**Background**

A regional education authority is tendering for small wheeled robots on which pupils aged 9 to 13 learn to program. Classes build the robots themselves and reuse them for several years. The schools already own micro:bit V2 controller cards and stock AA cells.

**Goals**

- Drive, turn on the spot and cross a 1.5 m mat within 10 s.
- Sense a wall from 5 cm to 2 m ahead, and follow a dark line 25 mm wide.
- Leave at least two ports free for further modules.
- Go together with hand tools, with no gluing or soldering by pupils.
- 2,000 robots a year, at a works cost of at most 30 euros without card and cells.

**Constraints**

- At most 140 mm long, 120 mm wide and 110 mm high, not counting plugs and leads, to fit the schools' storage trays. At most 300 g with cells and card.
- Supply: 4.5 V from AA cells.
- The card is 51.6 x 42 mm and 1.6 mm thick, with 40 contact places at 1.27 mm along its lower edge. It must plug in and out, with its display and buttons in reach.
- Modules use four-pin plugs at 2.0 mm pitch.
- Handling loads: 50 N from a hand leaning on the nose or on the front of the top; a 20 N knock on whatever looks ahead; 30 N on one side of the nose when pushed into a wall; 20 N to pull the card out.
- Reversed cells, a plug in the wrong port or a shorted port must do no lasting damage.
- Dry classrooms, 10 to 30 °C.

The maker is a teaching-equipment firm with 3D printers, a small mill and lathe, laser cutters, a router and a board assembly line. Its suppliers do moulding, sheet metal, castings, turned parts and springs.

The designer's answer:

**Hands load it more than driving does**

At about 255 g the robot weighs 2.5 N, so a hand leaning with 50 N is twenty times its own weight. Handling sizes the frame, and driving sizes only the motors. The mat asks for 0.15 m/s, which is 72 rpm on a 40 mm tyre.

**Stacked, because 140 mm is short**

On a single deck, the battery holder laid crosswise (47 mm), servos (32 mm), line sensors (26 mm) and the nose with ranger and caster (36 mm) add up to 141 mm without any gaps. I stack them instead. Servos and line sensors lie between two decks 15 mm apart. The cells lie on the upper deck, and carrier, expansion board and upright card go above them. The card's top is 99 mm above the floor.

The servos lie flat. With the long side upright, the upper ear would end 21.5 mm above the axle instead of 7.5 mm at most, which lifts the upper deck by 14 mm and the height to 113 mm.

The cells sit almost over the axle, so I estimate the mass centre 12 mm ahead of it and 34 mm up. With the roller 82.5 mm ahead, 12/82.5 leaves about 15 % of the weight on the nose and 85 % on the tyres.

**Two driven wheels and a nose that only rolls**

Two separately driven wheels turn the robot on the spot without steering gear. Ordinary plastic gear motors weigh about 30 g each: 255 - 18 + 60 = 297 g before any motor driver. Continuous-rotation 9 g servos include their drivers and take a pulse from the card.

Each tyre carries about 1.1 N, so even at a friction of 1 it slips at 0.022 N m. The servo gives 0.045 N m steadily and 0.14 N m at stall, so driving into a wall cannot stall it. Its 103 rpm gives 0.22 m/s.

The wheel sits directly on the servo's output. A hand on the front of the top puts about 17 N on each wheel, 9.4 mm outside the spline's root. That is 160 N mm on a 4.3 mm root with a 2 mm bore, or about 21 MPa in acetal, which yields at about 65, so I add no outer bearing.

For the nose, a swivel caster needs a second pivot and throws the nose aside whenever the robot reverses. I use a barrel-shaped roller on a fixed cross pin. It skids in turns, but 0.36 N at a friction of 0.3 is only 0.11 N, which the tyres overcome easily.

**One sheet for the whole frame**

A moulded chassis would need a tool of perhaps 15,000 euros, which is 7.50 euros on each of the first year's kits and a quarter of the cost aim. Printing 2,000 frames takes too many machine hours. I laser-cut fourteen patterns, 28 pieces, from 3 mm MDF, which suits dry rooms. Most slots are 0.3 mm larger than their tabs because the sheet's thickness strays by 0.25 mm.

The wheels come from the same sheet: two 39 mm discs round a 34.4 mm core. A bought 32 x 3 O-ring, stretched 7.5 % onto the core, is the tyre and stands 0.5 mm proud of the discs. Two tapping screws join discs and servo horn; at stall each carries 0.14 / (2 x 0.00875) = 8 N.

**Servo screws that need one screwdriver**

Each servo's rear ear lies on a side plate and its front ear on a small block in the same plane. Behind both stand servo plates, tabbed into the decks. A spanner would not reach the M2 nuts between the servos, so each nut sits in the notch of a wooden keeper. The screw is then driven straight from outside.

**A nose that can be leaned on**

The upper deck has a slot for the ranger's bracket and, 5.9 mm behind it, a cable window 47 mm long. The strip between them, built in at both ends, would see 50 x 47 / 8 = 294 N mm, or 33 MPa. MDF bears about 23 MPa. So the top layer of the caster stack has a 16 mm tongue that passes through the bracket and lies under the strip. It locks the bracket as well. From the stack's edge to the hand is 8.75 mm: 50 x 8.75 / 24 mm³ = 18 MPa.

Fork and roller are the only pieces moulded specially for this robot. The fork is nylon, with collars that hold its lock nuts. The roller is two like ABS shells from one cavity, cemented at the works. A hand on the deck's very front edge puts about 46 N on the roller. Its steel pin, 1.95 mm thick, then sees 23 N x 3.2 mm = 74 N mm, or about 100 MPa.

**Seeing the wall and the line**

An ultrasonic ranger looks ahead from 51.5 mm above the floor. The roller leads its cans by 21 mm, so a wall touching the nose is still at a distance from them. Two infrared sensors look through the lower deck, 19 mm apart, so both stand over a 25 mm line when the robot is centred. They are 11.5 mm above the floor, which is high for such sensors and must be tested.

**A supply for pupils' mistakes**

A 1.75 A resettable fuse lies between two cells, ahead of every lead that could be shorted. On the expansion board two transistors back to back block reversed cells, and a cut-out switches the supply off while a port is shorted. All six ports have the same supply and a level shifter, so any plug may go into any port. Four are used.

**Cables and the order of building**

The robot is built on the upper deck. Posts and battery holder go on first; then the deck is turned on its back for bracket, caster, ranger and the servos, laid in with their leads. The ranger's cable runs in the 22 mm between the servos. The lower deck, with its line sensors, closes the frame while the tabs are in sight in its slots. Servo couplers, spare leads and the power lead go into the tail under one cable tie. Cells, carrier, board and clamp strip follow, then wheels, plugs and card.

To change cells, two front plugs and two clamp screws come out, and the board lifts aside.

**Check against the brief**

- Size: met, 125 x 106 x 99 mm against 140 x 120 x 110, over the roller and the wheel screws' heads.
- Mass: about 255 g by estimate; to be weighed.
- Mat: 1.5 m in about 7 s at the servos' rated speed; to be tested on the floor.
- Turning on the spot: to be tested with the skidding roller.
- Wall and line sensing: to be tested, the line sensors' height above all.
- Free ports: met, two. Supply: met, 3 x 1.5 V. Card: met, 40 contact places at 1.27 mm, with display and buttons at least 6 mm above the socket. Module plugs: met, four pins at 2.0 mm.
- Hand tools: not shown for the roller's pin, whose knurl is 0.2 mm over its eye; measure the force, or supply the caster assembled. No glue or solder: met; roller and boards come finished.
- 50 N on nose or top: to be tested. The tongue has 18 MPa; the clamp strip, carrying the load alone over 24 mm, has 17 MPa.
- 20 N knock: to be tested. Beside one can the bracket keeps only 3.5 mm of wood, so the ranger board behind it must share the load. Alone the wood sees 20 x 12 / 5.25 mm³ = 46 MPa, twice its strength: the board's share must be worked out, or the bracket widened, before release.
- 30 N into a wall: to be tested. The fork's arm has about 5 MPa.
- 20 N card pull: to be tested. The board is held only in front: 20 x 42.7 mm gives 35 MPa, and it lifts about 1 mm.
- Electrical mistakes: to be tested.
- Dry rooms at 10 to 30 °C: met; ABS softens near 95 °C, nylon and acetal later. Damp would swell the MDF.
- 2,000 a year: to be tested with a timed first batch.
- Several years' reuse: not shown; slots, horn threads and servo gears need a trial of repeated building and driving.
- Cost: not costed; parts and labour must be priced against the 30 euros. Untooled sheet, bought servos and O-ring tyres, and only two small moulds serve it.

I accept one weak spot: changing cells needs a tool. Two stay open. A hand directly over one wheel puts 50 x 9.4 / 7.4 mm³ = 64 MPa on its spline, about acetal's yield, so it needs an outer bearing. The nose lifts at 12/34 = 0.35 g, so the drive routine takes 0.3 s to full speed, which is 0.07 g; pupils' code that reverses at a stroke will make it hop, until their servo blocks have the ramp too.

design.py (build123d, millimetres) builds the pieces and their assembly, and ends with product, the parts list, where each made piece names the folder of its shop programs. Its other words: bodies: what moves as one, the first standing still; joins: how the copies of a body hold; joints: a tree, each at 0 in the pose drawn; holds_by: the pair that keeps a setting, or hand, or load; rolls: how it runs on the floor; cables: drawn only; order: each copy with the way it comes from, and how far; show: about six seconds of the product at work; along: threaded on before the wire is fixed; in_place: wound, tied or threaded where it sits; yearly: how many are made in a year; spec: the ratings, loads, sizes and flows of such a product; drives: what moves each axis. Part 1 of 2:

FILE: design.py
"""Wooden two-wheel classroom robot. The nose points to -y, the wheels' axis lies at y = 0, the robot's left is +x."""
import math

from build123d import *


# Sheet and fits
SHEET = 3  # MDF
PCB = 1.6
PLAY, RELIEF_R = 0.3, 0.45  # of a tab in its slot; the sheet strays by 0.25
TAB_LENGTH, TAB_LEAD = SHEET - PLAY, 1  # the rounded corners lead a tab in
M4_HOLE, M2_HOLE = 4.3, 2.2

# Levels above the floor
TYRE_BORE, TYRE_SEAT, TYRE_CORD = 32, 34, 3  # the ring's bore as bought and as stretched on
AXLE_Z = TYRE_SEAT / 2 + TYRE_CORD
DECK_GAP, POST_LENGTH, STANDOFF_AF = 15, 16, 6
LOWER_TOP = AXLE_Z - DECK_GAP / 2
LOWER_Z = LOWER_TOP - SHEET
UPPER_Z = LOWER_TOP + DECK_GAP
UPPER_TOP = UPPER_Z + SHEET
CARRIER_Z = UPPER_TOP + POST_LENGTH
BOARD_Z = CARRIER_Z + SHEET
BOARD_TOP = BOARD_Z + PCB

# Decks
CORNER_X, CORNER_FRONT, CORNER_REAR, LOBE_R, LOBE_BLEND = 34, -66, 24, 4.7, 12
CORNERS = [(side * CORNER_X, y) for y in (CORNER_FRONT, CORNER_REAR) for side in (1, -1)]
NOSE_Y, NOSE_R = -75.5, 95
WAIST_X, WAIST_R = 28, 140
TAIL_Y = CORNER_REAR + LOBE_R
TAIL_HOLLOW_Y, TAIL_HOLLOW_R = 24.3, 150  # the lower deck's rear edge
WINDOW_Y, WINDOW_SIZE = -45, (47, 14)  # cable window in the upper deck
BAY_X, BAY_END, BAY_R = 15.5, -57.5, 4  # the lower deck's cut-out round the caster
LEAD_WINDOW_AT, LEAD_WINDOW_SIZE = (-11.5, 17), (14, 7)  # the power lead comes up through the lower deck, plug first

# Servo, a bought unit: origin under its ears, the output along z
SERVO_L, SERVO_W, SERVO_UP, SERVO_DOWN = 22.8, 12.2, 6.8, 15.9
SERVO_MID = -5.3  # middle of the case, from the output
EAR_SPAN, EAR_T, EAR_PITCH = 32.3, 2.5, 27.8
EAR_HOLES = (SERVO_MID - EAR_PITCH / 2, SERVO_MID + EAR_PITCH / 2)
COLLAR_D, COLLAR_TOP, GEAR_COVER_D = 11.6, 10.8, 5.6
SPLINE_D, SPLINE_ROOT, SPLINE_TEETH, SPLINE_TOP = 4.8, 4.3, 21, 13.8
SERVO_LEAD_Z = 4 - SERVO_DOWN
HORN_HUB, HORN_REACH, HORN_T, HORN_FACE, HORN_WEB = 7, 16, 1.5, 16, 1

# Side plates and servo mounts, heights from the wheels' axis
SIDE_X = 27  # outer face
SIDE_FRONT, WALL_END, SIDE_REAR = -25, 16, 34
BRIDGE_TOP, BRIDGE_LOW = 14.5, 1.5  # the bar that passes behind the upper deck
FOOT_END, HEEL_END = 12.5, 18
WALL_TAB_ENDS, WALL_PLAY = (-20, -12), 1  # it steadies the wall in the board carrier, whose slot allows for two thick sheets
EAR_LAND, CASE_HALF = (EAR_PITCH - SERVO_L - PLAY) / 2, (SERVO_W + PLAY) / 2  # from a servo screw to the edges that face the case
EAR_BLOCK_LIP = 4  # how far the lips reach along the servo's case
SERVO_PLATE_X, SERVO_PLATE_REACH = SIDE_X - 1.5 * SHEET, 7
SERVO_TAB, SERVO_SEAT = 6, 2
KEEPER_X, KEEPER_WIDTH, KEEPER_NUT, KEEPER_TIP = SIDE_X - 2 * SHEET, 5, (1.4, 4.1), (2.2, 2.4)
EARS = [(side, end, y) for side in (1, -1) for end, y in zip((-1, 1), EAR_HOLES)]  # left or right, front or rear, and the screw's place

# Wheels
DISC_D, CORE_D, HUB_HOLE = 39, 34.4, 7.3  # the core stretches the tyre by 7.5 %, and flattens its inside
WHEEL_SCREW_R, WHEEL_SCREW_LENGTH = 8.75, 12  # they cut their thread through the horn's arms, and carry 8 N each at stall
LEFT_WHEEL_TURN, RIGHT_WHEEL_TURN = 90, -22

# Ranger and its bracket, on x and the height from the cans' axes
BRACKET_Y = -58  # rear face
RANGER_Z, RANGER_SIZE = UPPER_TOP + 21, (50, 25)
CAN_X, CAN_D, CAN_LENGTH, CAN_MOUTH, CAN_PIN_Y, CAN_PIN = 11, 16, 12, 12.6, 5, 0.8
RANGER_SCREWS = [(22.3, 0), (-7, -9.8)]
RANGER_PORT_UP = 13.4  # the socket's mouth
NECK_X, NOTCH_X, BULKHEAD_X = 22, 6.5, 30.5
BRACKET_BROW = [(25, 10.2, 3), (17, 14.2, 20), (NOTCH_X, 14.6, 4.5)]  # corners, each with its radius
BRACKET_FOOT = (20, 28)  # tabs in the lower deck

# Caster; the fork's origin lies between its screws, on its top face
CASTER_Y, CASTER_SCREW_X, CASTER_LAYERS = -69.5, 8, 3  # the key and two spacers
CASTER_SPACER_SIZE, CASTER_SPACER_R = (25, 11.5), 4
TONGUE_WIDTH, TONGUE_END = 16, WINDOW_Y - WINDOW_SIZE[1] / 2
FORK_Z = UPPER_Z - CASTER_LAYERS * SHEET
FORK_X, FORK_HALF_DEPTH, FORK_PLATE, FORK_ARM, FORK_EYE_R, FORK_DRAFT = 14.3, 6.6, 2.5, 2.3, 2.3, 1
ROLLER_R, ROLLER_CROWN, ROLLER_HALF_LENGTH, ROLLER_FLANK, ROLLER_REACH = 8.5, 7.5, 11.8, 34, 13
ROLLER_WALL, ROLLER_BEARING, ROLLER_LIP = 2, 3.8, 0.9
EYE_BORE, PIN_D, PIN_LENGTH, PIN_BORE = 2, 1.95, 28, 2.4
PIN_HEAD, PIN_POINT, PIN_LEAD = (3.2, 0.5), 0.7, 0.3  # the head stops the pin on the right eye; eye and roller have a lead-in
KNURL_D, KNURL_LENGTH = 2.06, 2  # ridges 2.2 across bite into one eye; drawn at their mean
PIN_DROP = FORK_Z - ROLLER_R
EYE_FACE = FORK_X - (PIN_DROP - PIN_HEAD[0] / 2) * math.tan(math.radians(FORK_DRAFT))  # where the pin's head bears
M4_NUT_AF, NUT_FLOOR, NUT_POCKET, NUT_COLLAR = 7, 2, 2.8, 1.3

# Line sensors
LINE_X, LINE_Y, LINE_SIZE, LINE_EAR_R, LINE_SPACERS = 13.5, -44.5, 20, 3, 2
LINE_Z = LOWER_TOP + LINE_SPACERS * SHEET
LINE_SCREWS = [(side * LINE_X, LINE_Y + end * LINE_SIZE / 2) for side in (1, -1) for end in (-1, 1)]
LINE_PORT_X, EYE_X = 6.2, -4
EYE_SIZE, EYE_PINS = (5.8, 10.2, 7), [(1.27, 2.75), (-1.27, 2.75), (-1.27, -2.75), (1.27, -2.75)]
EYE_CLIPS, EYE_CLIP_HOLE, EYE_PEG, EYE_PEG_HOLE = [(1.9, 0), (-1.9, 0)], 2.5, (-2.45, -4.65), 1  # as the TCRT5000's footprint has them
SENSOR_SPACER_WIDTH = 52

# Battery holder, a bought unit
HOLDER_Y, HOLDER_SIZE, HOLDER_END_WALL = 2, (47, 58, POST_LENGTH), 1.5  # 0.5 clear of each side plate
CELL_D, CELL_LENGTH, CELL_PITCH, CELL_UP, CELL_STUD = 14.3, 50.3, 15.2, 8.4, 0.9
CELL_ROWS = [(-CELL_PITCH, 1), (0, -1), (CELL_PITCH, 1)]  # x, and the way that the plus pole points along y
HOLDER_SCREWS, HOLDER_FLOOR = [(CELL_PITCH / 2, 12), (-CELL_PITCH / 2, -12)], 1.5
HOLDER_CORES, HOLDER_CORE_UP, CONTACT_T = (-8.8, -6.4), 2, 0.3  # where plus and minus pass the rear wall
EYELET_WELL = (6.5, 0.7)
HOLDER_FUSE = (4.5, 0.8, 3.2)

# Expansion board, carrier and clamp strip
BOARD_X, BOARD_FRONT, BOARD_REAR = 28.5, -36.5, 33.5
POST_X, POST_Y = 12, -31
BRICK_HOLE, BRICK_HOLES = 4.8, [(8, -3.5), (-8, -3.5)]
RING_HOLE, RING_PADS = 3.5, [(24.3, -31.5), (-24.3, -31.5)]
PORT_YS = [-8.3 + 12.7 * k for k in (1, 0, -1)]
CLAMP_X, CLAMP_FRONT, CLAMP_REAR = 17, -6.5, 5.3
CARRIER_X, CARRIER_SHOULDER, CARRIER_REAR = 29, -26, 34.7
SWITCH_AT, SWITCH_SIZE, SWITCH_TRAVEL, SWITCH_PINS = (19.5, 27), (8.5, 3.7, 3.5), 2, (-2.5, 0, 2.5)
MUTE_AT, MUTE_SIZE, MUTE_TRAVEL, MUTE_LEG = (0, 9), (7, 3.5, 2), 1.5, 1.6  # the buzzer's switch, with its legs at the same pitch
PIN_HOLE = 1  # for soldered leads

# Four-pin ports at 2.0 mm pitch: origin in the mouth, on the row of pins; the plug comes from +z
PORT_PINS, PORT_PIN = (3, 1, -1, -3), 0.5
PORT_DEPTH, PORT_RISE = 7, 2.6
PLUG_NOSE, PLUG_FLANGE, PLUG_KEY = (8.4, 3.6, 5.4), (9.6, 4.4, 2), (4.6, 3)
GRIP = 0.03  # by which a contact is tight on its pin

# The card's edge socket, 2 x 40 contacts at 1.27 mm, and the card
CARD_Y, CARD_SIZE = 17, (51.6, 42)
EDGE_SIZE, EDGE_SLOT_DEPTH, EDGE_PITCH, EDGE_WAYS = (56, 5, 10), 5, 1.27, 40
CARD_RINGS, CARD_RING_UP, CARD_RING_HOLE = [EDGE_PITCH * k for k in (-17, -9, 0, 9, 17)], 6.8, 4
CARD_BUTTONS, CARD_RESET, CARD_MICROPHONE = [(-20.3, 21), (20.3, 21)], (-9.5, 38), (7.5, 31.3)
CARD_LED_PITCH, CARD_LED_UP = 4, 20.3

# Micro-USB B
USB_SHELL, USB_OUT, USB_SOCKET, USB_RISE, USB_ENTRY = (6.85, 1.8), 5.4, (7.5, 2.5, 5), 1.25, 3.6
USB_FLARE, USB_OVERHANG = (0.3, 0.6), 0.7  # the socket's flared mouth stands beyond its board's edge
USB_GRIP, USB_RELIEF = (10, 6.4, 15), 8

# Servo plugs, three pins at 2.54 mm
SERVO_PLUG_SIZE, SERVO_PLUG_PITCH, SERVO_PIN = (7.8, 2.6, 14), 2.54, 0.64
SERVO_KEY, SHROUD_SIZE, SHROUD_PLAY = 0.8, (10.2, 4.2, 18), 0.1
SERVO_PLUG_YS = [10.6 + k * SHROUD_SIZE[1] for k in (0, 1)]  # on edge, side by side in the tail

# Wires, and the tie that holds them down in the tail
PORT_WIRE, SERVO_WIRE, POWER_LEAD, POWER_CORE = 1.4, 1.1, 2.6, 1
TIE_STRAP, TIE_HEAD, TIE_SLOT = (2.5, 1), (4.7, 3.6, 5), (3.5, 2.2)
TIE_FRONT, TIE_REAR = SERVO_PLUG_YS[0] - SHROUD_SIZE[1] / 2, SERVO_PLUG_YS[1] + SHROUD_SIZE[1] / 2 + POWER_LEAD + 0.1

# The card's drive routine takes this long from standstill to full speed: 0.07 g, where the nose would lift at 0.35 g
RAMP_SECONDS = 0.3

UP = (Align.CENTER, Align.CENTER, Align.MIN)
DOWN = (Align.CENTER, Align.CENTER, Align.MAX)


def outline(*corners):
    """A closed polygon; a corner with a third number is rounded to that radius."""
    with BuildSketch() as sketch:
        with BuildLine():
            Polyline(*[c[:2] for c in corners], close=True)
        make_face()
        for x, y, *radius in corners:
            if radius:
                fillet(sketch.vertices().sort_by_distance((x, y, 0))[0], radius[0])
    return sketch.sketch


def both_sides(*half):
    """The corners of a right half, followed by their mirror images."""
    return [*half, *[(-c[0], *c[1:]) for c in reversed(half) if c[0]]]


def nearest(sketch, *points):
    return [sketch.vertices().sort_by_distance((x, y, 0))[0] for x, y in points]


# ---------------------------------------------------------------- laser-cut MDF

def mortise(length, play=PLAY):
    """The slot for a tab of that length along x, with a relief at each corner."""
    with BuildSketch() as slot:
        Rectangle(length + PLAY, SHEET + play)
        with GridLocations(length + PLAY, SHEET + play - 2 * RELIEF_R, 2, 2):
            Circle(RELIEF_R)
    return slot.sketch


def deck_blank(hollow_tail):
    """What both decks share: nose, waist, four screw lobes, and the slots for the servo plates."""
    with BuildSketch() as blank:
        add(outline(*both_sides((CORNER_X, NOSE_Y - 1), (CORNER_X, CORNER_FRONT), (CORNER_X + 3, CORNER_FRONT), (CORNER_X + 3, CORNER_REAR), (CORNER_X, TAIL_Y))))
        with Locations((0, NOSE_Y + NOSE_R)):
            Circle(NOSE_R, mode=Mode.INTERSECT)
        with Locations(*[(side * (WAIST_X + WAIST_R), (CORNER_FRONT + CORNER_REAR) / 2) for side in (1, -1)]):
            Circle(WAIST_R, mode=Mode.SUBTRACT)
        if hollow_tail:
            with Locations((0, TAIL_HOLLOW_Y + TAIL_HOLLOW_R)):
                Circle(TAIL_HOLLOW_R, mode=Mode.SUBTRACT)
        with Locations(*CORNERS):
            Circle(LOBE_R)
        for x, y in CORNERS:
            inward, along = -math.copysign(1, x), math.copysign(LOBE_R, y)
            fillet(nearest(blank, (x, y - along)), LOBE_BLEND)
            if y < 0 or hollow_tail:
                fillet(nearest(blank, (x + 3 * inward, y + 0.8 * along)), LOBE_BLEND)
        with Locations(*CORNERS):
            Circle(M4_HOLE / 2, mode=Mode.SUBTRACT)
        with Locations(*[(side * SERVO_PLATE_X, y + end * (SERVO_PLATE_REACH - SERVO_TAB / 2)) for side, end, y in EARS]):
            add(mortise(SERVO_TAB), rotation=90, mode=Mode.SUBTRACT)
    return blank.sketch


def make_lower_deck():
    with BuildPart() as deck:
        with BuildSketch() as plan:
            add(deck_blank(hollow_tail=True))
            add(outline(*both_sides((BAY_X, NOSE_Y - 1), (BAY_X, BAY_END, 1.5))), mode=Mode.SUBTRACT)
            fillet(nearest(plan, (BAY_X, NOSE_Y), (-BAY_X, NOSE_Y)), BAY_R)
            with Locations(*[(side * sum(BRACKET_FOOT) / 2, BRACKET_Y - SHEET / 2) for side in (1, -1)]):
                add(mortise(BRACKET_FOOT[1] - BRACKET_FOOT[0]), mode=Mode.SUBTRACT)
            with Locations(*[(side * (LINE_X + EYE_X), LINE_Y) for side in (1, -1)]):  # the line sensors look through these
                RectangleRounded(EYE_SIZE[0] + 1.4, EYE_SIZE[1] + 1.4, 1, mode=Mode.SUBTRACT)
            with Locations(*LINE_SCREWS):
                Circle(M2_HOLE / 2, mode=Mode.SUBTRACT)
            with Locations(LEAD_WINDOW_AT):
                RectangleRounded(*LEAD_WINDOW_SIZE, 1.5, mode=Mode.SUBTRACT)
            with Locations((0, TIE_FRONT - TIE_SLOT[1] / 2), (0, TIE_REAR + TIE_SLOT[1] / 2)):
                RectangleRounded(*TIE_SLOT, 0.4, mode=Mode.SUBTRACT)
        extrude(amount=SHEET)
    return deck.part


def make_upper_deck():
    with BuildPart() as deck:
        with BuildSketch():
            add(deck_blank(hollow_tail=False))
            with Locations((0, BRACKET_Y - SHEET / 2)):  # the bracket comes up through the long slot
                add(mortise(RANGER_SIZE[0]), mode=Mode.SUBTRACT)
                with GridLocations(2 * BULKHEAD_X - SHEET, 0, 2, 1):
                    add(mortise(SHEET), mode=Mode.SUBTRACT)
            with Locations((0, WINDOW_Y)):
                RectangleRounded(*WINDOW_SIZE, 1, mode=Mode.SUBTRACT)
            with Locations(*[(side * x, y) for x, y in ((CASTER_SCREW_X, CASTER_Y), (POST_X, POST_Y)) for side in (1, -1)]):
                Circle(M4_HOLE / 2, mode=Mode.SUBTRACT)
            with Locations(*[(x, HOLDER_Y + y) for x, y in HOLDER_SCREWS]):
                Circle(M2_HOLE / 2, mode=Mode.SUBTRACT)
            with Locations(*[(side * (KEEPER_X - KEEPER_WIDTH + SHEET / 2), y) for side, _, y in EARS]):  # for the nut keepers
                add(mortise(SHEET), rotation=90, mode=Mode.SUBTRACT)
        extrude(amount=SHEET)
    return deck.part


def make_side_plate():
    """The battery wall, whose arm reaches round the upper deck to lie under the servo's rear ear; it slides on from behind."""
    low, wall_top, arm_end = -DECK_GAP / 2, CARRIER_Z - AXLE_Z, EAR_HOLES[1] - EAR_LAND
    slot_low, slot_top = DECK_GAP / 2, DECK_GAP / 2 + SHEET + PLAY
    with BuildPart() as plate:
        with BuildSketch():
            add(outline((arm_end, low, TAB_LEAD), (FOOT_END, low, 2), (HEEL_END, BRIDGE_LOW, 3), (SIDE_REAR, BRIDGE_LOW, 2.5), (SIDE_REAR, BRIDGE_TOP, 2),
                        (WALL_END, BRIDGE_TOP, 1.5), (WALL_END, wall_top, 2), (SIDE_FRONT, wall_top, 2.5), (SIDE_FRONT, slot_top, 2),
                        (TAIL_Y, slot_top), (TAIL_Y, slot_low), (arm_end, slot_low, TAB_LEAD)))
            with Locations((sum(WALL_TAB_ENDS) / 2, wall_top)):
                RectangleRounded(WALL_TAB_ENDS[1] - WALL_TAB_ENDS[0], 2 * (SHEET - 2 * PLAY), TAB_LEAD)
            with Locations((EAR_HOLES[1], 0)):
                Circle(M2_HOLE / 2, mode=Mode.SUBTRACT)
        extrude(amount=SHEET)
    return plate.part


def make_ear_block():
    """Lies under the servo's front ear, in the side plate's plane; its lips centre it on the case. The screw is at the origin."""
    front, lips, high = SIDE_FRONT - EAR_HOLES[0], EAR_LAND + EAR_BLOCK_LIP, DECK_GAP / 2
    with BuildPart() as block:
        with BuildSketch():
            add(outline((front, -high, 2), (lips, -high), (lips, -CASE_HALF, 0.6), (EAR_LAND, -CASE_HALF, 0.6),
                        (EAR_LAND, CASE_HALF, 0.6), (lips, CASE_HALF, 0.6), (lips, high), (front, high, 2)))
            Circle(M2_HOLE / 2, mode=Mode.SUBTRACT)
        extrude(amount=SHEET)
    return block.part


def make_servo_plate():
    """An upright for one ear, tabbed into both decks, with a seat for the case at its top. The screw is at the origin, the case toward -x."""
    high, tip, tab, seat = DECK_GAP / 2, DECK_GAP / 2 + TAB_LENGTH, SERVO_PLATE_REACH - SERVO_TAB, -EAR_LAND - SERVO_SEAT
    with BuildPart() as plate:
        with BuildSketch():
            add(outline((-EAR_LAND, -high, TAB_LEAD), (tab, -high), (tab, -tip, TAB_LEAD), (SERVO_PLATE_REACH, -tip, TAB_LEAD),
                        (SERVO_PLATE_REACH, tip, TAB_LEAD), (tab, tip, TAB_LEAD), (tab, high), (seat, high), (seat, CASE_HALF), (-EAR_LAND, CASE_HALF, 0.6)))
            Circle(M2_HOLE / 2, mode=Mode.SUBTRACT)
        extrude(amount=SHEET)
    return plate.part


def make_nut_keeper():
    """Stands square behind a servo plate, tabbed into the upper deck; its notch traps the servo's nut by two flats."""
    high, tip, tab = DECK_GAP / 2, DECK_GAP / 2 + TAB_LENGTH, KEEPER_WIDTH - SHEET
    with BuildPart() as keeper:
        with BuildSketch():
            add(outline((0, -high), (KEEPER_WIDTH, -high, TAB_LEAD), (KEEPER_WIDTH, tip, TAB_LEAD), (tab, tip, TAB_LEAD), (tab, high), (0, high)))
            for notch in (KEEPER_NUT, KEEPER_TIP):
                Rectangle(*notch, align=(Align.MIN, Align.CENTER), mode=Mode.SUBTRACT)
        extrude(amount=SHEET)
    return keeper.part


def make_ranger_bracket():
    """The two-lobed upright, which goes on between the decks as their front bulkhead."""
    foot, floor, ceiling, deck = (z - RANGER_Z for z in (LOWER_Z, LOWER_TOP, UPPER_Z, UPPER_TOP))
    with BuildPart() as bracket:
        with BuildSketch() as face:
            add(outline(*both_sides((BRACKET_FOOT[0], floor), (BRACKET_FOOT[0], foot, TAB_LEAD), (BRACKET_FOOT[1], foot, TAB_LEAD), (BRACKET_FOOT[1], floor),
                                    (BULKHEAD_X, floor), (BULKHEAD_X, deck, 0.5), (BULKHEAD_X - SHEET, deck, 0.5), (BULKHEAD_X - SHEET, ceiling),
                                    (NECK_X, ceiling), (NECK_X, deck), (RANGER_SIZE[0] / 2, deck, 2.5), *BRACKET_BROW, (NOTCH_X, 0))))
            with GridLocations(2 * CAN_X, 0, 2, 1):
                Circle(CAN_D / 2 + PLAY, mode=Mode.SUBTRACT)
            fillet(nearest(face, (NOTCH_X, CAN_D / 2), (-NOTCH_X, CAN_D / 2)), 0.8)
            fillet(nearest(face, (CAN_X - CAN_D / 2, 0), (CAN_D / 2 - CAN_X, 0)), 1.5)
            with Locations(*RANGER_SCREWS):
                Circle(M2_HOLE / 2, mode=Mode.SUBTRACT)
            with Locations((0, ceiling - SHEET / 2)):  # for the caster key's tongue
                add(mortise(TONGUE_WIDTH, 2 * PLAY), mode=Mode.SUBTRACT)
        extrude(amount=SHEET)
    return bracket.part


def make_board_carrier():
    with BuildPart() as carrier:
        with BuildSketch():
            add(outline(*both_sides((CLAMP_X, BOARD_FRONT + 0.5, 4), (CLAMP_X, CARRIER_SHOULDER, 2), (CARRIER_X, CARRIER_SHOULDER, 2),
                                    (CARRIER_X, CARRIER_REAR - 2.5, 5), (0, CARRIER_REAR + 0.8, 200))))
            with Locations((POST_X, POST_Y), (-POST_X, POST_Y)):
                Circle(M4_HOLE / 2, mode=Mode.SUBTRACT)
            with Locations(*[(side * (SIDE_X - SHEET / 2), sum(WALL_TAB_ENDS) / 2) for side in (1, -1)]):
                add(mortise(WALL_TAB_ENDS[1] - WALL_TAB_ENDS[0], WALL_PLAY), rotation=90, mode=Mode.SUBTRACT)
            with Locations(*[(side * SWITCH_AT[0], SWITCH_AT[1]) for side in (1, -1)]):  # room for the switch's pins, whichever face is up
                SlotOverall(SWITCH_SIZE[0], SHEET, mode=Mode.SUBTRACT)
        extrude(amount=SHEET)
    return carrier.part


def make_clamp_strip():
    with BuildPart() as strip:
        with BuildSketch():
            add(outline(*both_sides((0, CLAMP_FRONT - 0.5, 70), (CLAMP_X, CLAMP_FRONT + 1.6, 5), (CLAMP_X, CLAMP_REAR, 2.5))))
            with GridLocations(2 * POST_X, 0, 2, 1):
                Circle(M4_HOLE / 2, mode=Mode.SUBTRACT)
        extrude(amount=SHEET)
    return strip.part


def caster_layer():
    with BuildSketch() as layer:
        RectangleRounded(*CASTER_SPACER_SIZE, CASTER_SPACER_R)
        with GridLocations(2 * CASTER_SCREW_X, 0, 2, 1):
            Circle(M4_HOLE / 2, mode=Mode.SUBTRACT)
    return layer.sketch


def make_caster_spacer():
    with BuildPart() as spacer:
        with BuildSketch():
            add(caster_layer())
        extrude(amount=SHEET)
    return spacer.part


def make_caster_key():
    """The top spacer. Its tongue locks the ranger bracket to the upper deck, and carries the deck's strip between bracket and window."""
    with BuildPart() as key:
        with BuildSketch():
            add(caster_layer())
            add(outline(*both_sides((TONGUE_WIDTH / 2, CASTER_SPACER_SIZE[1] / 4), (TONGUE_WIDTH / 2, TONGUE_END - CASTER_Y, 1.5))))
        extrude(amount=SHEET)
    return key.part


def make_sensor_spacer():
    """Carries both line sensors and shades their eyes."""
    inner, outer = LINE_X + EYE_X - EYE_SIZE[0] / 2 - 0.7, LINE_X + LINE_PORT_X + 1.5
    with BuildPart() as spacer:
        with BuildSketch():
            RectangleRounded(SENSOR_SPACER_WIDTH, LINE_SIZE, 5)
            with GridLocations(2 * LINE_X, LINE_SIZE, 2, 2):  # ears
                Circle(LINE_EAR_R)
                Circle(M2_HOLE / 2, mode=Mode.SUBTRACT)
            with GridLocations(inner + outer, 0, 2, 1):  # windows
                RectangleRounded(outer - inner, EYE_SIZE[1] + 1.4, 1, mode=Mode.SUBTRACT)
        extrude(amount=SHEET)
    return spacer.part


def wheel_layer(diameter):
    with BuildPart() as disc:
        with BuildSketch():
            Circle(diameter / 2)
            Circle(HUB_HOLE / 2, mode=Mode.SUBTRACT)
            with PolarLocations(WHEEL_SCREW_R, 2):
                Circle(M2_HOLE / 2, mode=Mode.SUBTRACT)
        extrude(amount=SHEET)
    return disc.part


def make_wheel_disc():
    return wheel_layer(DISC_D)


def make_wheel_core():
    """The middle layer, which is the floor of the tyre's groove."""
    return wheel_layer(CORE_D)


# ---------------------------------------------------------------- moulded caster

def fork_brow():
    """The fork's front edge, on y and z, from the top face down to the eye."""
    return [(-FORK_HALF_DEPTH, 0, 1), (-FORK_HALF_DEPTH - 1.2, FORK_EYE_R - PIN_DROP, 2.5), (-ROLLER_REACH, FORK_EYE_R - PIN_DROP)]


def make_caster_fork(drilled=True):
    bottom = -PIN_DROP - FORK_EYE_R
    lean = math.tan(math.radians(FORK_DRAFT))
    inner = FORK_X - FORK_ARM
    with BuildPart() as fork:
        with BuildSketch(Plane.YZ):
            add(outline((FORK_HALF_DEPTH, 0), *fork_brow(), (-ROLLER_REACH, bottom), (-6.5, bottom, 6), (FORK_HALF_DEPTH - 2, -FORK_PLATE, 2), (FORK_HALF_DEPTH - 0.1, -FORK_PLATE)))
            with Locations((-ROLLER_REACH, -PIN_DROP)):
                Circle(FORK_EYE_R)
        extrude(amount=FORK_X, both=True)
        with BuildSketch(Plane.XZ):  # plate and two arms, with their draft
            add(outline(*both_sides((FORK_X, 0), (FORK_X + lean * (bottom - 1), bottom - 1), (inner - lean * (bottom - 1 + FORK_PLATE), bottom - 1), (inner, -FORK_PLATE, 0.8))))
        extrude(amount=2 * ROLLER_REACH, both=True, mode=Mode.INTERSECT)
        for more, mode in ((NUT_COLLAR, Mode.ADD), (0, Mode.SUBTRACT)):  # collars that keep the lock nuts from turning
            with BuildSketch(Plane.XY.offset(-NUT_FLOOR)) as hexagons:
                with GridLocations(2 * CASTER_SCREW_X, 0, 2, 1):
                    RegularPolygon((M4_NUT_AF + PLAY) / 2 + more, 6, major_radius=False, rotation=30)
                fillet(hexagons.vertices(), 0.4 + more)
            extrude(amount=-NUT_POCKET, mode=mode)
        with GridLocations(2 * CASTER_SCREW_X, 0, 2, 1):
            Hole(M4_HOLE / 2)
        if drilled:
            with Locations(Plane((-EYE_FACE, -ROLLER_REACH, -PIN_DROP), z_dir=(-1, 0, 0))):
                CounterSinkHole(EYE_BORE / 2, EYE_BORE / 2 + PIN_LEAD, 3 * FORK_X, counter_sink_angle=90)
    return fork.part


def roller_profile(inset, half_length):
    """Half the roller's long section: a round crown between two cones, smaller by inset."""
    crown, flank = ROLLER_CROWN - inset, math.radians(ROLLER_FLANK)
    apex = ROLLER_R - ROLLER_CROWN + crown / math.cos(flank)
    return outline(*both_sides((half_length, 0), (half_length, apex - half_length * math.tan(flank)), (0, apex, crown)))


def make_roller_half():
    """Two like shells; the lip of each lies in the other's rebate, with a bond line of 0.05 for the cement."""
    room, bore = ROLLER_HALF_LENGTH - ROLLER_BEARING, PIN_BORE / 2
    with BuildPart() as shell:
        with BuildSketch():
            add(roller_profile(0, ROLLER_HALF_LENGTH))
            add(roller_profile(ROLLER_WALL, room), mode=Mode.SUBTRACT)
            add(outline(*both_sides((ROLLER_HALF_LENGTH, 0), (ROLLER_HALF_LENGTH, bore + PIN_LEAD / 2), (ROLLER_HALF_LENGTH - 2 * PIN_LEAD, bore))), mode=Mode.SUBTRACT)
        revolve(axis=Axis.X, revolution_arc=180)
        with BuildSketch():  # lip
            add(roller_profile(ROLLER_WALL - ROLLER_LIP, room - 2))
            add(roller_profile(ROLLER_WALL, room), mode=Mode.SUBTRACT)
        extrude(amount=-ROLLER_LIP)
        with BuildSketch():  # rebate
            add(roller_profile(ROLLER_WALL - ROLLER_LIP - 0.05, room - 1.9), rotation=180)
        extrude(amount=ROLLER_LIP + 0.1, mode=Mode.SUBTRACT)
    return shell.part


# ---------------------------------------------------------------- bare circuit boards

def make_expansion_board():
    with BuildPart() as board:
        with BuildSketch():
            with Locations((0, (BOARD_FRONT + BOARD_REAR) / 2)):
                RectangleRounded(2 * BOARD_X, BOARD_REAR - BOARD_FRONT, 3.5)
            for d, places in ((M4_HOLE, [(POST_X, POST_Y), (-POST_X, POST_Y)]), (BRICK_HOLE, BRICK_HOLES), (RING_HOLE, RING_PADS),
                              (PIN_HOLE, [(SWITCH_AT[0] + x, SWITCH_AT[1]) for x in SWITCH_PINS])):
                with Locations(*places):
                    Circle(d / 2, mode=Mode.SUBTRACT)
        extrude(amount=PCB)
    return board.part


def make_ranger_board():
    """Its top, with the chips, faces the tail, so its x runs against the robot's."""
    with BuildPart() as board:
        with BuildSketch():
            RectangleRounded(*RANGER_SIZE, 1.5)
            with Locations(*[(-x, y) for x, y in RANGER_SCREWS]):
                Circle(M2_HOLE / 2, mode=Mode.SUBTRACT)
            with GridLocations(2 * CAN_X, 2 * CAN_PIN_Y, 2, 2):
                Circle(PIN_HOLE / 2, mode=Mode.SUBTRACT)
        extrude(amount=PCB)
    return board.part


def make_line_sensor_board():
    with BuildPart() as board:
        with BuildSketch() as plan:
            RectangleRounded(LINE_SIZE, LINE_SIZE, 1)
            with GridLocations(0, LINE_SIZE, 1, 2):
                Circle(LINE_EAR_R)
            fillet(nearest(plan, *[(a * LINE_EAR_R, b * LINE_SIZE / 2) for a in (1, -1) for b in (1, -1)]), 1)
            with GridLocations(LINE_SIZE + 1.6, 0, 2, 1):
                Circle(2, mode=Mode.SUBTRACT)
            with GridLocations(0, LINE_SIZE, 1, 2):
                Circle(M2_HOLE / 2, mode=Mode.SUBTRACT)
            with Locations(*[(LINE_PORT_X, y) for y in PORT_PINS]):
                Circle(PIN_HOLE / 2, mode=Mode.SUBTRACT)
            for d, places in ((PIN_HOLE, EYE_PINS), (EYE_CLIP_HOLE, EYE_CLIPS), (EYE_PEG_HOLE, [EYE_PEG])):
                with Locations(*[(EYE_X + x, y) for x, y in places]):
                    Circle(d / 2, mode=Mode.SUBTRACT)
        extrude(amount=PCB)
    return board.part


# ---------------------------------------------------------------- bought: servo and wheel parts

def make_servo_case():
    with BuildPart() as case:
        with BuildSketch(Plane.XY.offset(-SERVO_DOWN)):
            with Locations((SERVO_MID, 0)):
                RectangleRounded(SERVO_L, SERVO_W, 0.6)
        extrude(amount=SERVO_DOWN + SERVO_UP)
        for z in (3.6, -10.2):  # seams between lid, middle and floor
            with BuildSketch(Plane.XY.offset(z)):
                with Locations((SERVO_MID, 0)):
                    Rectangle(SERVO_L + 1, SERVO_W + 1)
                    RectangleRounded(SERVO_L - 0.5, SERVO_W - 0.5, 0.4, mode=Mode.SUBTRACT)
            extrude(amount=0.25, mode=Mode.SUBTRACT)
        with BuildSketch():
            with Locations((SERVO_MID, 0)):
                RectangleRounded(EAR_SPAN, SERVO_W, 1.8)
            with Locations(*[(x, 0) for x in EAR_HOLES]):
                Circle(M2_HOLE / 2 - 0.05, mode=Mode.SUBTRACT)
        extrude(amount=EAR_T)
        with BuildSketch(Plane.XY.offset(SERVO_UP)):
            Circle(COLLAR_D / 2)
            with Locations((-COLLAR_D / 2, 0)):
                SlotCenterToCenter(1.6, GEAR_COVER_D)
        extrude(amount=COLLAR_TOP - SERVO_UP)
        with Locations((0, 0, COLLAR_TOP)):  # the output's plain bearing
            Cylinder(SPLINE_D / 2 + 0.05, 4, align=DOWN, mode=Mode.SUBTRACT)
        with Locations((SERVO_MID + SERVO_L / 2, 0, SERVO_LEAD_Z)):
            Box(3, 3 * SERVO_WIRE + 0.6, SERVO_WIRE + 0.6, mode=Mode.SUBTRACT)
    return case.part


def spline(more=0):
    """The 21-tooth, 4.8 mm spline of micro servos."""
    radii = (SPLINE_D / 2 + more, SPLINE_ROOT / 2 + more)
    return outline(*[(radii[k % 2] * math.cos(k * math.pi / SPLINE_TEETH), radii[k % 2] * math.sin(k * math.pi / SPLINE_TEETH)) for k in range(2 * SPLINE_TEETH)])


def make_servo_output():
    with BuildPart() as output:
        with Locations((0, 0, COLLAR_TOP + 0.3)):
            Cylinder(SPLINE_D / 2, 4.25, align=DOWN)
        with BuildSketch(Plane.XY.offset(COLLAR_TOP + 0.3)):
            add(spline(-0.01))
        extrude(amount=SPLINE_TOP - COLLAR_TOP - 0.3)
        with Locations((0, 0, SPLINE_TOP)):
            Cylinder(1, 4.5, align=DOWN, mode=Mode.SUBTRACT)
    return output.part


def make_servo_horn():
    with BuildPart() as horn:
        with Locations((0, 0, COLLAR_TOP + 0.5)):  # the hub's top centres the wheel
            Cylinder(HORN_HUB / 2, HORN_FACE + 1 - COLLAR_TOP - 0.5, align=UP)
        chamfer(horn.edges().sort_by(Axis.Z)[-1], 0.3)
        with BuildSketch(Plane.XY.offset(HORN_FACE)):
            add(outline(*both_sides((0, -HORN_HUB / 2 + 0.1), (HORN_REACH, -2, 1.8), (HORN_REACH, 2, 1.8), (0, HORN_HUB / 2 - 0.1))))
            with PolarLocations(WHEEL_SCREW_R, 2):
                Circle(0.75, mode=Mode.SUBTRACT)
            for r in (5.75, 11.75, 14):
                with PolarLocations(r, 2):
                    Circle(0.5, mode=Mode.SUBTRACT)
        extrude(amount=-HORN_T)
        with BuildSketch(Plane.XY.offset(SPLINE_TOP)):
            add(spline(0.01))
        extrude(amount=-3, mode=Mode.SUBTRACT)
        with Locations((0, 0, HORN_FACE + 1)):
            CounterBoreHole(M2_HOLE / 2, 2.3, HORN_FACE + 1 - SPLINE_TOP - HORN_WEB)
    return horn.part


def make_tyre():
    with BuildPart() as tyre:
        Torus((TYRE_SEAT + TYRE_CORD) / 2, TYRE_CORD / 2)
    return tyre.part


# ---------------------------------------------------------------- bought: fasteners

def make_button_screw(length):
    """ISO 7380, M4."""
    with BuildPart() as screw:
        with BuildSketch(Plane.XZ):
            with BuildLine():
                Polyline((1.55, 2.2), (0, 2.2), (0, -length), (1.55, -length), (2, 0.45 - length), (2, 0), (3.8, 0), (3.8, 0.35))
                RadiusArc((3.8, 0.35), (1.55, 2.2), -4.2)
            make_face()
        revolve(axis=Axis.Z)
        with BuildSketch(Plane.XY.offset(2.2)):
            RegularPolygon(1.25, 6, major_radius=False)
        extrude(amount=-1.4, mode=Mode.SUBTRACT)
    return screw.part


def make_pan_screw(length, d=2, head=(4, 1.6), point=0.25):
    """ISO 7045, M2; with a low head, the blunt tapping screw of the wheels."""
    with BuildPart() as screw:
        with BuildSketch(Plane.XZ):
            add(outline((0, head[1]), (0, -length), (d / 2 - point, -length), (d / 2, point - length), (d / 2, 0), (head[0] / 2, 0), (head[0] / 2, head[1], 0.55 * head[1])))
        revolve(axis=Axis.Z)
        for plane in (Plane.XZ, Plane.YZ):  # cross recess
            with BuildSketch(plane):
                add(outline(*both_sides((0.35, head[1] - 1.1), (1.1, head[1]))))
            extrude(amount=0.25, both=True, mode=Mode.SUBTRACT)
    return screw.part


def make_slotted_screw(length):
    """ISO 1580, M2."""
    with BuildPart() as screw:
        with BuildSketch(Plane.XZ):
            add(outline((0, 1.3), (0, -length), (0.75, -length), (1, 0.25 - length), (1, 0), (2, 0), (2, 1.3, 0.6)))
        revolve(axis=Axis.Z)
        with Locations((0, 0, 1.3)):
            Box(0.55, 4, 0.6, align=DOWN, mode=Mode.SUBTRACT)
    return screw.part


def make_hexagon(d, across_flats, length):
    """A nut or a standoff, tapped right through."""
    with BuildPart() as hexagon:
        Cylinder(0.59 * across_flats, length, align=UP)
        chamfer(hexagon.edges().filter_by(GeomType.CIRCLE), 0.075 * across_flats)
        with BuildSketch():
            RegularPolygon(across_flats / 2, 6, major_radius=False)
        extrude(amount=length, mode=Mode.INTERSECT)
        Hole(d / 2)
    return hexagon.part


def make_lock_nut(d, across_flats, length, height):
    """ISO 10511, with its nylon ring in a collar."""
    with BuildPart() as nut:
        add(make_hexagon(d, across_flats, length))
        with Locations((0, 0, length)):
            Cone(0.47 * across_flats, 0.4 * across_flats, height - length, align=UP)
        Hole(d / 2)
    return nut.part


def make_roller_pin():
    """Headed, knurled under the head and pointed; it goes in along -z."""
    with BuildPart() as pin:
        Cylinder(PIN_D / 2, PIN_LENGTH, align=DOWN)
        chamfer(pin.edges().sort_by(Axis.Z)[0], PIN_POINT / 2, PIN_POINT)
        Cylinder(KNURL_D / 2, KNURL_LENGTH, align=DOWN)
        Cylinder(PIN_HEAD[0] / 2, PIN_HEAD[1], align=UP)
    return pin.part


def make_cable_tie():
    """Drawn closed round the lower deck and all that lies in the tail, with its end cut off."""
    width, thick = TIE_STRAP
    top, leads = LOWER_TOP + SHROUD_SIZE[0], LOWER_TOP + POWER_LEAD + 3.5 * SERVO_WIRE
    inside = outline((TIE_FRONT, LOWER_Z, 0.05), (TIE_REAR, LOWER_Z, 0.05), (TIE_REAR, leads, 1), (SERVO_PLUG_YS[1] + SHROUD_SIZE[1] / 2, top, 0.5), (TIE_FRONT, top, 0.5))
    with BuildPart() as tie:
        with BuildSketch(Plane.YZ):
            offset(inside, thick)
            add(inside, mode=Mode.SUBTRACT)
        extrude(amount=width / 2, both=True)
        with Locations((0, TIE_REAR, (LOWER_TOP + leads) / 2)):
            Box(*TIE_HEAD, align=(Align.CENTER, Align.MIN, Align.CENTER))
    return tie.part


# ---------------------------------------------------------------- bought: supply

POCKET_END = HOLDER_SIZE[1] / 2 - HOLDER_END_WALL


def holder_ends():
    """A plane inside each end of each cell's bay, facing the cell, and whether it meets the plus pole."""
    return [(Plane((x, end * POCKET_END, CELL_UP), x_dir=(1, 0, 0), z_dir=(0, -end, 0)), end == way) for x, way in CELL_ROWS for end in (1, -1)]


def make_holder_tray():
    with BuildPart() as tray:
        with BuildSketch():
            RectangleRounded(*HOLDER_SIZE[:2], 1)
        extrude(amount=HOLDER_SIZE[2])
        with BuildSketch(Plane.XZ):  # three bays for AA cells
            with Locations(*[(x, CELL_UP) for x, _ in CELL_ROWS]):
                Circle(CELL_D / 2 + 0.1)
            with Locations((0, CELL_UP - 2)):
                Rectangle(2 * CELL_PITCH, HOLDER_SIZE[2], align=(Align.CENTER, Align.MIN))
            with Locations((0, CELL_UP)):
                Rectangle(2 * CELL_PITCH + CELL_D + 0.2, HOLDER_SIZE[2], align=(Align.CENTER, Align.MIN))
        extrude(amount=POCKET_END, both=True, mode=Mode.SUBTRACT)
        with Locations(*[(x, y, CELL_UP) for x, y in HOLDER_SCREWS]):
            CounterBoreHole(M2_HOLE / 2, 2.3, CELL_UP - HOLDER_FLOOR)
        with Locations(*[plane for plane, _ in holder_ends()[::2]]):
            Cylinder(1.2, HOLDER_END_WALL, align=DOWN, mode=Mode.SUBTRACT)
            with Locations((0, 0, -HOLDER_END_WALL)):  # the eyelets lie sunk, where nothing straight can bridge them
                Cylinder(EYELET_WELL[0] / 2, EYELET_WELL[1], align=UP, mode=Mode.SUBTRACT)
        with Locations(*[Plane((x, POCKET_END, HOLDER_CORE_UP), z_dir=(0, 1, 0)) for x in HOLDER_CORES]):
            Cylinder(POWER_CORE / 2 + 0.15, HOLDER_END_WALL, align=UP, mode=Mode.SUBTRACT)
        add(make_holder_eyelets(), mode=Mode.SUBTRACT)
        add(holder_poles(), mode=Mode.SUBTRACT)
    return tray.part


def make_holder_eyelets():
    """Three brass eyelets in the rear wall, split and rolled over in their wells."""
    wall = HOLDER_END_WALL - EYELET_WELL[1]
    with BuildPart() as eyelet:
        with Locations((0, 0, CONTACT_T + 0.3)):  # its head holds a contact plate
            Cylinder(1.2, wall + CONTACT_T + 0.3, align=DOWN)
            Cylinder(1.6, 0.3, align=DOWN)
        with BuildSketch(Plane.XY.offset(-wall)):
            Circle(1.5)
            with PolarLocations(1.8, 6):
                Circle(0.8)
        extrude(amount=-0.5)
        Hole(0.7)
    with BuildPart() as eyelets:
        with Locations(*[plane for plane, _ in holder_ends()[::2]]):
            add(eyelet.part)
        for side in (1, -1):  # lugs folded over the side walls
            with BuildSketch(Plane.YZ.offset(side * HOLDER_SIZE[0] / 2)):
                with Locations((POCKET_END - 2.5, HOLDER_SIZE[2] - 1)):
                    add(outline(*both_sides((0.4, -4), (0.8, -1.5), (2, 0))))
            extrude(amount=-side * 0.2)
    return eyelets.part


def holder_poles():
    """The strips that bring plus from the right bay's rear and minus from the left bay's front to the lead's cores, inside the tray"""
    plus, minus = HOLDER_CORES
    low, high, side = HOLDER_CORE_UP - 0.6, HOLDER_CORE_UP + 0.6, CELL_PITCH + 6
    with BuildPart() as poles:
        with BuildSketch(Plane.XZ.offset(-POCKET_END)):
            add(outline((plus + 0.6, low), (plus + 0.6, high), (2 - CELL_PITCH, CELL_UP - 2), (1 - CELL_PITCH, CELL_UP - 3), (plus - 1, low)))
            add(outline((minus - 0.6, low), (side, low), (side, high), (minus - 0.6, high)))
        extrude(amount=CONTACT_T)
        with Locations((side, 0, HOLDER_CORE_UP)):
            Box(CONTACT_T, 2 * POCKET_END, high - low)
        with BuildSketch(Plane.XZ.offset(POCKET_END)):
            add(outline((side, low), (side, high), (CELL_PITCH + 2, CELL_UP - 2), (CELL_PITCH + 1, CELL_UP - 3), (side - 1.6, low)))
        extrude(amount=-CONTACT_T)
    return poles.part


def make_holder_contacts():
    """A stud for each plus pole, a coil spring for each minus pole, and the straps that put the cells in series."""
    free = 2 * POCKET_END - CELL_STUD - CELL_LENGTH - 0.4  # drawn 0.5 into the cell that it presses on
    coil = Helix(pitch=free / 3, height=free, radius=4, cone_angle=-20)
    with BuildPart() as spring:
        with BuildSketch(Plane(coil @ 0, z_dir=coil % 0)):
            RegularPolygon(0.3, 6)
        sweep(path=coil, is_frenet=True)
    with BuildPart() as contacts:
        for plane, plus in holder_ends():
            with Locations(plane):
                Cylinder(4.6, CONTACT_T, align=UP)
                if plus:
                    Cylinder(2, CELL_STUD, align=UP)
                else:
                    add(spring.part.moved(Pos(0, 0, 0.62)))
        with Locations(*[(end * CELL_PITCH / 2, end * (POCKET_END - CONTACT_T / 2), CELL_UP) for end in (1, -1)]):
            Box(CELL_PITCH, CONTACT_T, 2)
        with Locations((-CELL_PITCH / 2, -POCKET_END, CELL_UP)):  # the fuse bridges this gap in the front strap
            Box(HOLDER_FUSE[0] - 2, 2 * CONTACT_T, 2, mode=Mode.SUBTRACT)
        add(holder_poles())
        add(make_holder_eyelets(), mode=Mode.SUBTRACT)
    return contacts.part


def make_holder_fuse():
    """In series between two cells, so that it lies in every short of lead, plug or eyelets."""
    with BuildPart() as fuse:
        with Locations((-CELL_PITCH / 2, CONTACT_T - POCKET_END, CELL_UP)):
            Box(*HOLDER_FUSE, align=(Align.CENTER, Align.MIN, Align.CENTER))
    return fuse.part


def make_cell():
    with BuildPart() as cell:
        Cylinder(CELL_D / 2, CELL_LENGTH - 1.2, align=UP)
        chamfer(cell.edges().filter_by(GeomType.CIRCLE), 0.4)
        Cylinder(2.55, CELL_LENGTH, align=UP)
    return cell.part


def usb_section(more=0):
    """The shell of a micro-USB B plug, 6.85 x 1.8 with two corners cut off."""
    w, h = USB_SHELL[0] / 2 + more, USB_SHELL[1] / 2 + more
    return outline(*both_sides((w - 0.7, -h), (w, 0.7 - h), (w, h, 0.3)))


def make_usb_socket():
    """Molex 47346-0001; its flared mouth lies at z = 0 and opens to +z."""
    flare, depth = USB_FLARE
    with BuildPart() as socket:
        with BuildSketch():
            RectangleRounded(*USB_SOCKET[:2], 0.4)
        extrude(amount=-USB_SOCKET[2])
        for wall, mode in ((0, Mode.ADD), (0.35, Mode.SUBTRACT)):
            for z, more in ((-depth, -wall), (0, flare - wall)):
                with BuildSketch(Plane.XY.offset(z)):
                    RectangleRounded(USB_SOCKET[0] + 2 * more, USB_SOCKET[1] + 2 * more, 0.4)
            loft(mode=mode)
        with Locations((0, USB_RISE, -2)):  # windows for the plug's latches
            with GridLocations(4.8, 0, 2, 1):
                Box(0.6, 1, 1.2, mode=Mode.SUBTRACT)
        with BuildSketch():
            add(usb_section(-GRIP / 2))
        extrude(amount=-USB_ENTRY, mode=Mode.SUBTRACT)
        with Locations((0, 0.15 - USB_RISE, -USB_SOCKET[2] / 2)):  # solder tabs
            Box(USB_SOCKET[0] + 1, 0.3, 1.3)
        with Locations((0, 0.1 - USB_RISE, -USB_SOCKET[2])):
            with GridLocations(0.65, 0, 5, 1):
                Box(0.25, 0.2, 0.8, align=DOWN)
    return socket.part


def make_usb_plug_shell():
    with BuildPart() as shell:
        with BuildSketch():
            add(usb_section())
            add(usb_section(-0.25), mode=Mode.SUBTRACT)
        extrude(amount=-USB_OUT)
    return shell.part


def make_usb_plug_grip():
    with BuildPart() as grip:
        with BuildSketch():
            RectangleRounded(*USB_GRIP[:2], 2)
        extrude(amount=USB_GRIP[2])
        fillet(grip.edges().group_by(Axis.Z)[-1], 1.2)
        with Locations((0, 0, USB_GRIP[2])):  # strain relief
            Cone(3, 2.6, USB_RELIEF, align=UP)
        with Locations(*[(0, 0, USB_GRIP[2] + z) for z in (1.5, 3.5, 5.5)]):
            with GridLocations(5.4, 0, 2, 1):
                Box(1.4, 7, 0.8, mode=Mode.SUBTRACT)
        with Locations((0, 0, USB_GRIP[2] + USB_RELIEF)):
            Cylinder(POWER_LEAD / 2, 3, align=DOWN, mode=Mode.SUBTRACT)
    return grip.part


def make_switch_body():
    length, width, height = SWITCH_SIZE
    with BuildPart() as body:
        Box(length - 0.4, width - 0.4, height, align=UP)
        with Locations((0, 0, height)):
            Box(length, width, height - 0.8, align=DOWN)
            Box(2 + SWITCH_TRAVEL, 1.7, 1, align=DOWN, mode=Mode.SUBTRACT)
        with Locations(*[(x, 0, 0) for x in SWITCH_PINS]):
            Box(0.6, 0.4, 3.2, align=DOWN)
    return body.part


def make_switch_lever():
    with BuildPart() as lever:
        Box(2, 1.5, 3.2, align=UP)
        chamfer(lever.edges().group_by(Axis.Z)[-1], 0.3)
    return lever.part


def make_mute_body():
    with BuildPart() as body:
        Box(*MUTE_SIZE, align=UP)
        with Locations((0, 0, MUTE_SIZE[2])):
            Box(1.5 + MUTE_TRAVEL, 1.7, 1, align=DOWN, mode=Mode.SUBTRACT)
        with Locations(*[(x, -MUTE_SIZE[1] / 2, 0) for x in SWITCH_PINS]):
            Box(0.6, MUTE_LEG, 0.3, align=(Align.CENTER, Align.MAX, Align.MIN))
    return body.part


def make_mute_lever():
    with BuildPart() as lever:
        Box(1.5, 1.5, 2.5, align=UP)
        chamfer(lever.edges().group_by(Axis.Z)[-1], 0.3)
    return lever.part

# ---------------------------------------------------------------- bought: ports and plugs

def port_mouth():
    """The room for a plug, with its lead-in and the way for its key."""
    with BuildPart() as mouth:
        Box(*PLUG_NOSE, align=DOWN)
        with BuildSketch(Plane.XY.offset(-0.3)):
            Rectangle(*PLUG_NOSE[:2])
        with BuildSketch():
            Rectangle(PLUG_NOSE[0] + 0.6, PLUG_NOSE[1] + 0.6)
        loft()
        Box(PLUG_KEY[0] + 0.4, 4, PLUG_KEY[1] + 0.2, align=(Align.CENTER, Align.MIN, Align.MAX))
        with Locations(*[(x, 0, 0) for x in PORT_PINS]):
            Box(PORT_PIN, PORT_PIN, PORT_DEPTH, align=DOWN)
    return mouth.part


def make_port_socket(feet=True):
    """Side entry, surface mount."""
    with BuildPart() as socket:
        with Locations((0, -PORT_RISE, 0)):
            Box(12, 5.4, PORT_DEPTH, align=(Align.CENTER, Align.MIN, Align.MAX))
        add(port_mouth(), mode=Mode.SUBTRACT)
        with Locations((5.6, -0.8, 0), (-5.6, -0.8, 0)):  # steps at the mouth's upper corners
            Box(1, 4, 3, align=(Align.CENTER, Align.MIN, Align.MAX), mode=Mode.SUBTRACT)
        with BuildSketch(*[Plane.YZ.offset(x) for x in range(-4, 5, 2)]):  # ribs between the pins
            add(outline((-PORT_RISE, -PORT_DEPTH), (-PORT_RISE, -PORT_DEPTH - 1), (1, -PORT_DEPTH)))
        extrude(amount=0.35, both=True)
        if feet:
            with BuildSketch(*[Plane.YZ.offset(x) for x in (5.4, -5.4)]):
                add(outline((-PORT_RISE, -PORT_DEPTH), (-PORT_RISE, -PORT_DEPTH - 1.8), (0.8 - PORT_RISE, -PORT_DEPTH - 1.8), (0, -PORT_DEPTH)))
            extrude(amount=0.6, both=True)
    return socket.part


def make_port_pins():
    half = PORT_PIN / 2
    with BuildPart() as pins:
        with BuildSketch(*[Plane.YZ.offset(x) for x in PORT_PINS]):
            add(outline((half, -1.2), (half, -PORT_DEPTH - 0.8), (0.4 - PORT_RISE, -PORT_DEPTH - 1.3), (0.4 - PORT_RISE, -PORT_DEPTH - 2.8),
                        (-PORT_RISE, -PORT_DEPTH - 2.8), (-PORT_RISE, -PORT_DEPTH - 0.8), (-half, -PORT_DEPTH - 0.3), (-half, -1.2)))
        extrude(amount=half, both=True)
    return pins.part


def make_upright_socket():
    """Top entry, through-hole."""
    with BuildPart() as socket:
        Box(10, 2 * PORT_RISE, PORT_DEPTH, align=DOWN)
        add(port_mouth(), mode=Mode.SUBTRACT)
    return socket.part


def make_upright_pins():
    with BuildPart() as pins:
        with Locations(*[(x, 0, -1.2) for x in PORT_PINS]):
            Box(PORT_PIN, PORT_PIN, PORT_DEPTH + PCB, align=DOWN)
    return pins.part


def make_port_plug():
    with BuildPart() as plug:
        Box(*PLUG_NOSE, align=DOWN)
        chamfer(plug.edges().group_by(Axis.Z)[0], 0.3)
        Box(*PLUG_FLANGE, align=UP)
        with Locations((0, 0, -PLUG_KEY[1])):
            Box(PLUG_KEY[0], PORT_RISE + 0.1, PLUG_KEY[1] + PLUG_FLANGE[2], align=(Align.CENTER, Align.MIN, Align.MIN))
        with Locations(*[(x, 0, 0) for x in PORT_PINS]):
            Box(PORT_PIN - GRIP, PORT_PIN - GRIP, PLUG_NOSE[2], align=DOWN, mode=Mode.SUBTRACT)
            Box(PORT_WIRE + 0.1, 2.4, PLUG_FLANGE[2], align=UP, mode=Mode.SUBTRACT)
    return plug.part


def servo_section(more=0):
    """The outline of a servo plug, with two corners cut off."""
    w, h, cut = SERVO_PLUG_SIZE[0] / 2 + more, SERVO_PLUG_SIZE[1] / 2 + more, SERVO_KEY + more / 2
    return outline(*both_sides((w, -h), (w, h - cut), (w - cut, h)))


def servo_housing():
    """Its mating face lies at z = 0, and the wires leave at +z."""
    with BuildPart() as housing:
        with BuildSketch():
            add(servo_section())
        extrude(amount=SERVO_PLUG_SIZE[2])
        with Locations((0, 0, SERVO_PLUG_SIZE[2])):
            with GridLocations(SERVO_PLUG_PITCH, 0, 3, 1):
                Box(1.7, 1.7, 3, align=DOWN, mode=Mode.SUBTRACT)
    return housing.part


def make_servo_plug():
    with BuildPart() as plug:
        add(servo_housing())
        chamfer(plug.edges().group_by(Axis.Z)[0], 0.3)
        with GridLocations(SERVO_PLUG_PITCH, 0, 3, 1):
            Box(SERVO_PIN - GRIP, SERVO_PIN - GRIP, 6.5, align=UP, mode=Mode.SUBTRACT)
    return plug.part


def make_servo_coupler():
    """Three pins in a shroud, which has the plug's cut corners and so takes it one way only."""
    with BuildPart() as coupler:
        with BuildSketch():
            RectangleRounded(*SHROUD_SIZE[:2], 0.5)
        extrude(amount=SHROUD_SIZE[2] / 2, both=True)
        with BuildSketch():
            add(servo_section(SHROUD_PLAY))
        extrude(amount=-SHROUD_SIZE[2] / 2, mode=Mode.SUBTRACT)
        add(servo_housing())
        with GridLocations(SERVO_PLUG_PITCH, 0, 3, 1):
            Box(SERVO_PIN, SERVO_PIN, 6, align=DOWN)
    return coupler.part


def make_edge_socket():
    with BuildPart() as socket:
        Box(*EDGE_SIZE, align=UP)
        with BuildSketch(Plane.YZ):
            add(outline(*both_sides(((PCB - GRIP) / 2, EDGE_SIZE[2] - EDGE_SLOT_DEPTH), ((PCB - GRIP) / 2, EDGE_SIZE[2] - 0.6), (PCB / 2 + 0.5, EDGE_SIZE[2]))))
        extrude(amount=CARD_SIZE[0] / 2, both=True, mode=Mode.SUBTRACT)
    return socket.part


def make_edge_tails():
    with BuildPart() as tails:
        with GridLocations(EDGE_PITCH, EDGE_SIZE[1] + 1.2, EDGE_WAYS, 2):
            Box(0.5, 1.2, 0.3, align=UP)
    return tails.part


# ---------------------------------------------------------------- bought: sensors

def make_transducer_can():
    with BuildPart() as can:
        with Locations((0, 0, CAN_LENGTH)):  # the rolled rim
            Cylinder(CAN_D / 2, 1.4, align=DOWN)
        fillet(can.edges().filter_by(GeomType.CIRCLE), 0.6)
        Cylinder(CAN_D / 2 - 0.25, CAN_LENGTH - 0.7, align=UP)
        with Locations((0, 0, CAN_LENGTH)):
            Cylinder(CAN_MOUTH / 2, 0.9, align=DOWN, mode=Mode.SUBTRACT)
        with GridLocations(0, 2 * CAN_PIN_Y, 1, 2):
            Cylinder(CAN_PIN / 2, PCB + 1.2, align=DOWN)
    return can.part


def make_transducer_mesh():
    with BuildPart() as mesh:
        with Locations((0, 0, CAN_LENGTH - 0.9)):
            Cylinder(CAN_MOUTH / 2, 0.4, align=UP)
    return mesh.part


def make_line_eye():
    """An infrared lamp and a phototransistor side by side; they look along -z."""
    with BuildPart() as eye:
        Box(*EYE_SIZE[:2], EYE_SIZE[2] - 1.5, align=DOWN)
        chamfer(eye.edges().filter_by(Axis.Z).group_by(Axis.Y)[-1], 1.65)  # the lamp's end
        Box(EYE_SIZE[0], 1, EYE_SIZE[2], align=DOWN)
        with Locations((0, 0, 1.5 - EYE_SIZE[2])):
            with GridLocations(0, 4.6, 1, 2):
                Sphere(1.45)
        with Locations(*EYE_PINS):
            Box(0.5, 0.5, PCB + 1, align=UP)
        with Locations(*[(x + math.copysign(0.5, x), y) for x, y in EYE_CLIPS]):  # its two clips, drawn without their barbs
            Box(1, 1.2, PCB + 1, align=UP)
        with Locations(EYE_PEG):  # the peg lets it seat one way round only
            Cylinder(EYE_PEG_HOLE / 2 - 0.1, 1.2, align=UP)
    return eye.part


# ---------------------------------------------------------------- bought: the card; x across, y up from its edge, its back on z = 0

def make_card_gold():
    """Five ring pads, the narrow contacts between them, and on the back the aerial and two supply pads."""
    wide = {k for ring in CARD_RINGS for k in range(EDGE_WAYS) if abs((k - 19.5) * EDGE_PITCH - ring) < 2 * EDGE_PITCH}
    with BuildPart() as gold:
        with BuildSketch():
            with Locations(*[(x, CARD_RING_UP) for x in CARD_RINGS]):
                Circle(CARD_RING_HOLE / 2 + 0.6)
                Circle(CARD_RING_HOLE / 2 - 0.1, mode=Mode.SUBTRACT)
        extrude(amount=PCB)
        with BuildSketch(Plane.XY.offset(PCB)):
            with Locations(*[(x, 2.7) for x in CARD_RINGS]):
                Rectangle(3.6 * EDGE_PITCH, 4.2)
            with Locations(*[((k - 19.5) * EDGE_PITCH, 2.7) for k in range(EDGE_WAYS) if k not in wide]):
                Rectangle(0.9, 4.2)
        extrude(amount=-0.1)
        with BuildSketch():
            with Locations(Location((19.5, 35.5), -45)):
                with GridLocations(2.4, 0, 5, 1):
                    Rectangle(0.5, 4.5)
                with Locations(*[(2.4 * (k - 1.5), 2 * (-1) ** k) for k in range(4)]):
                    Rectangle(2.9, 0.5)
            with Locations((-24.3, 26), (-24.3, 15)):
                SlotOverall(4, 1.6, rotation=90)
        extrude(amount=0.1)
    return gold.part
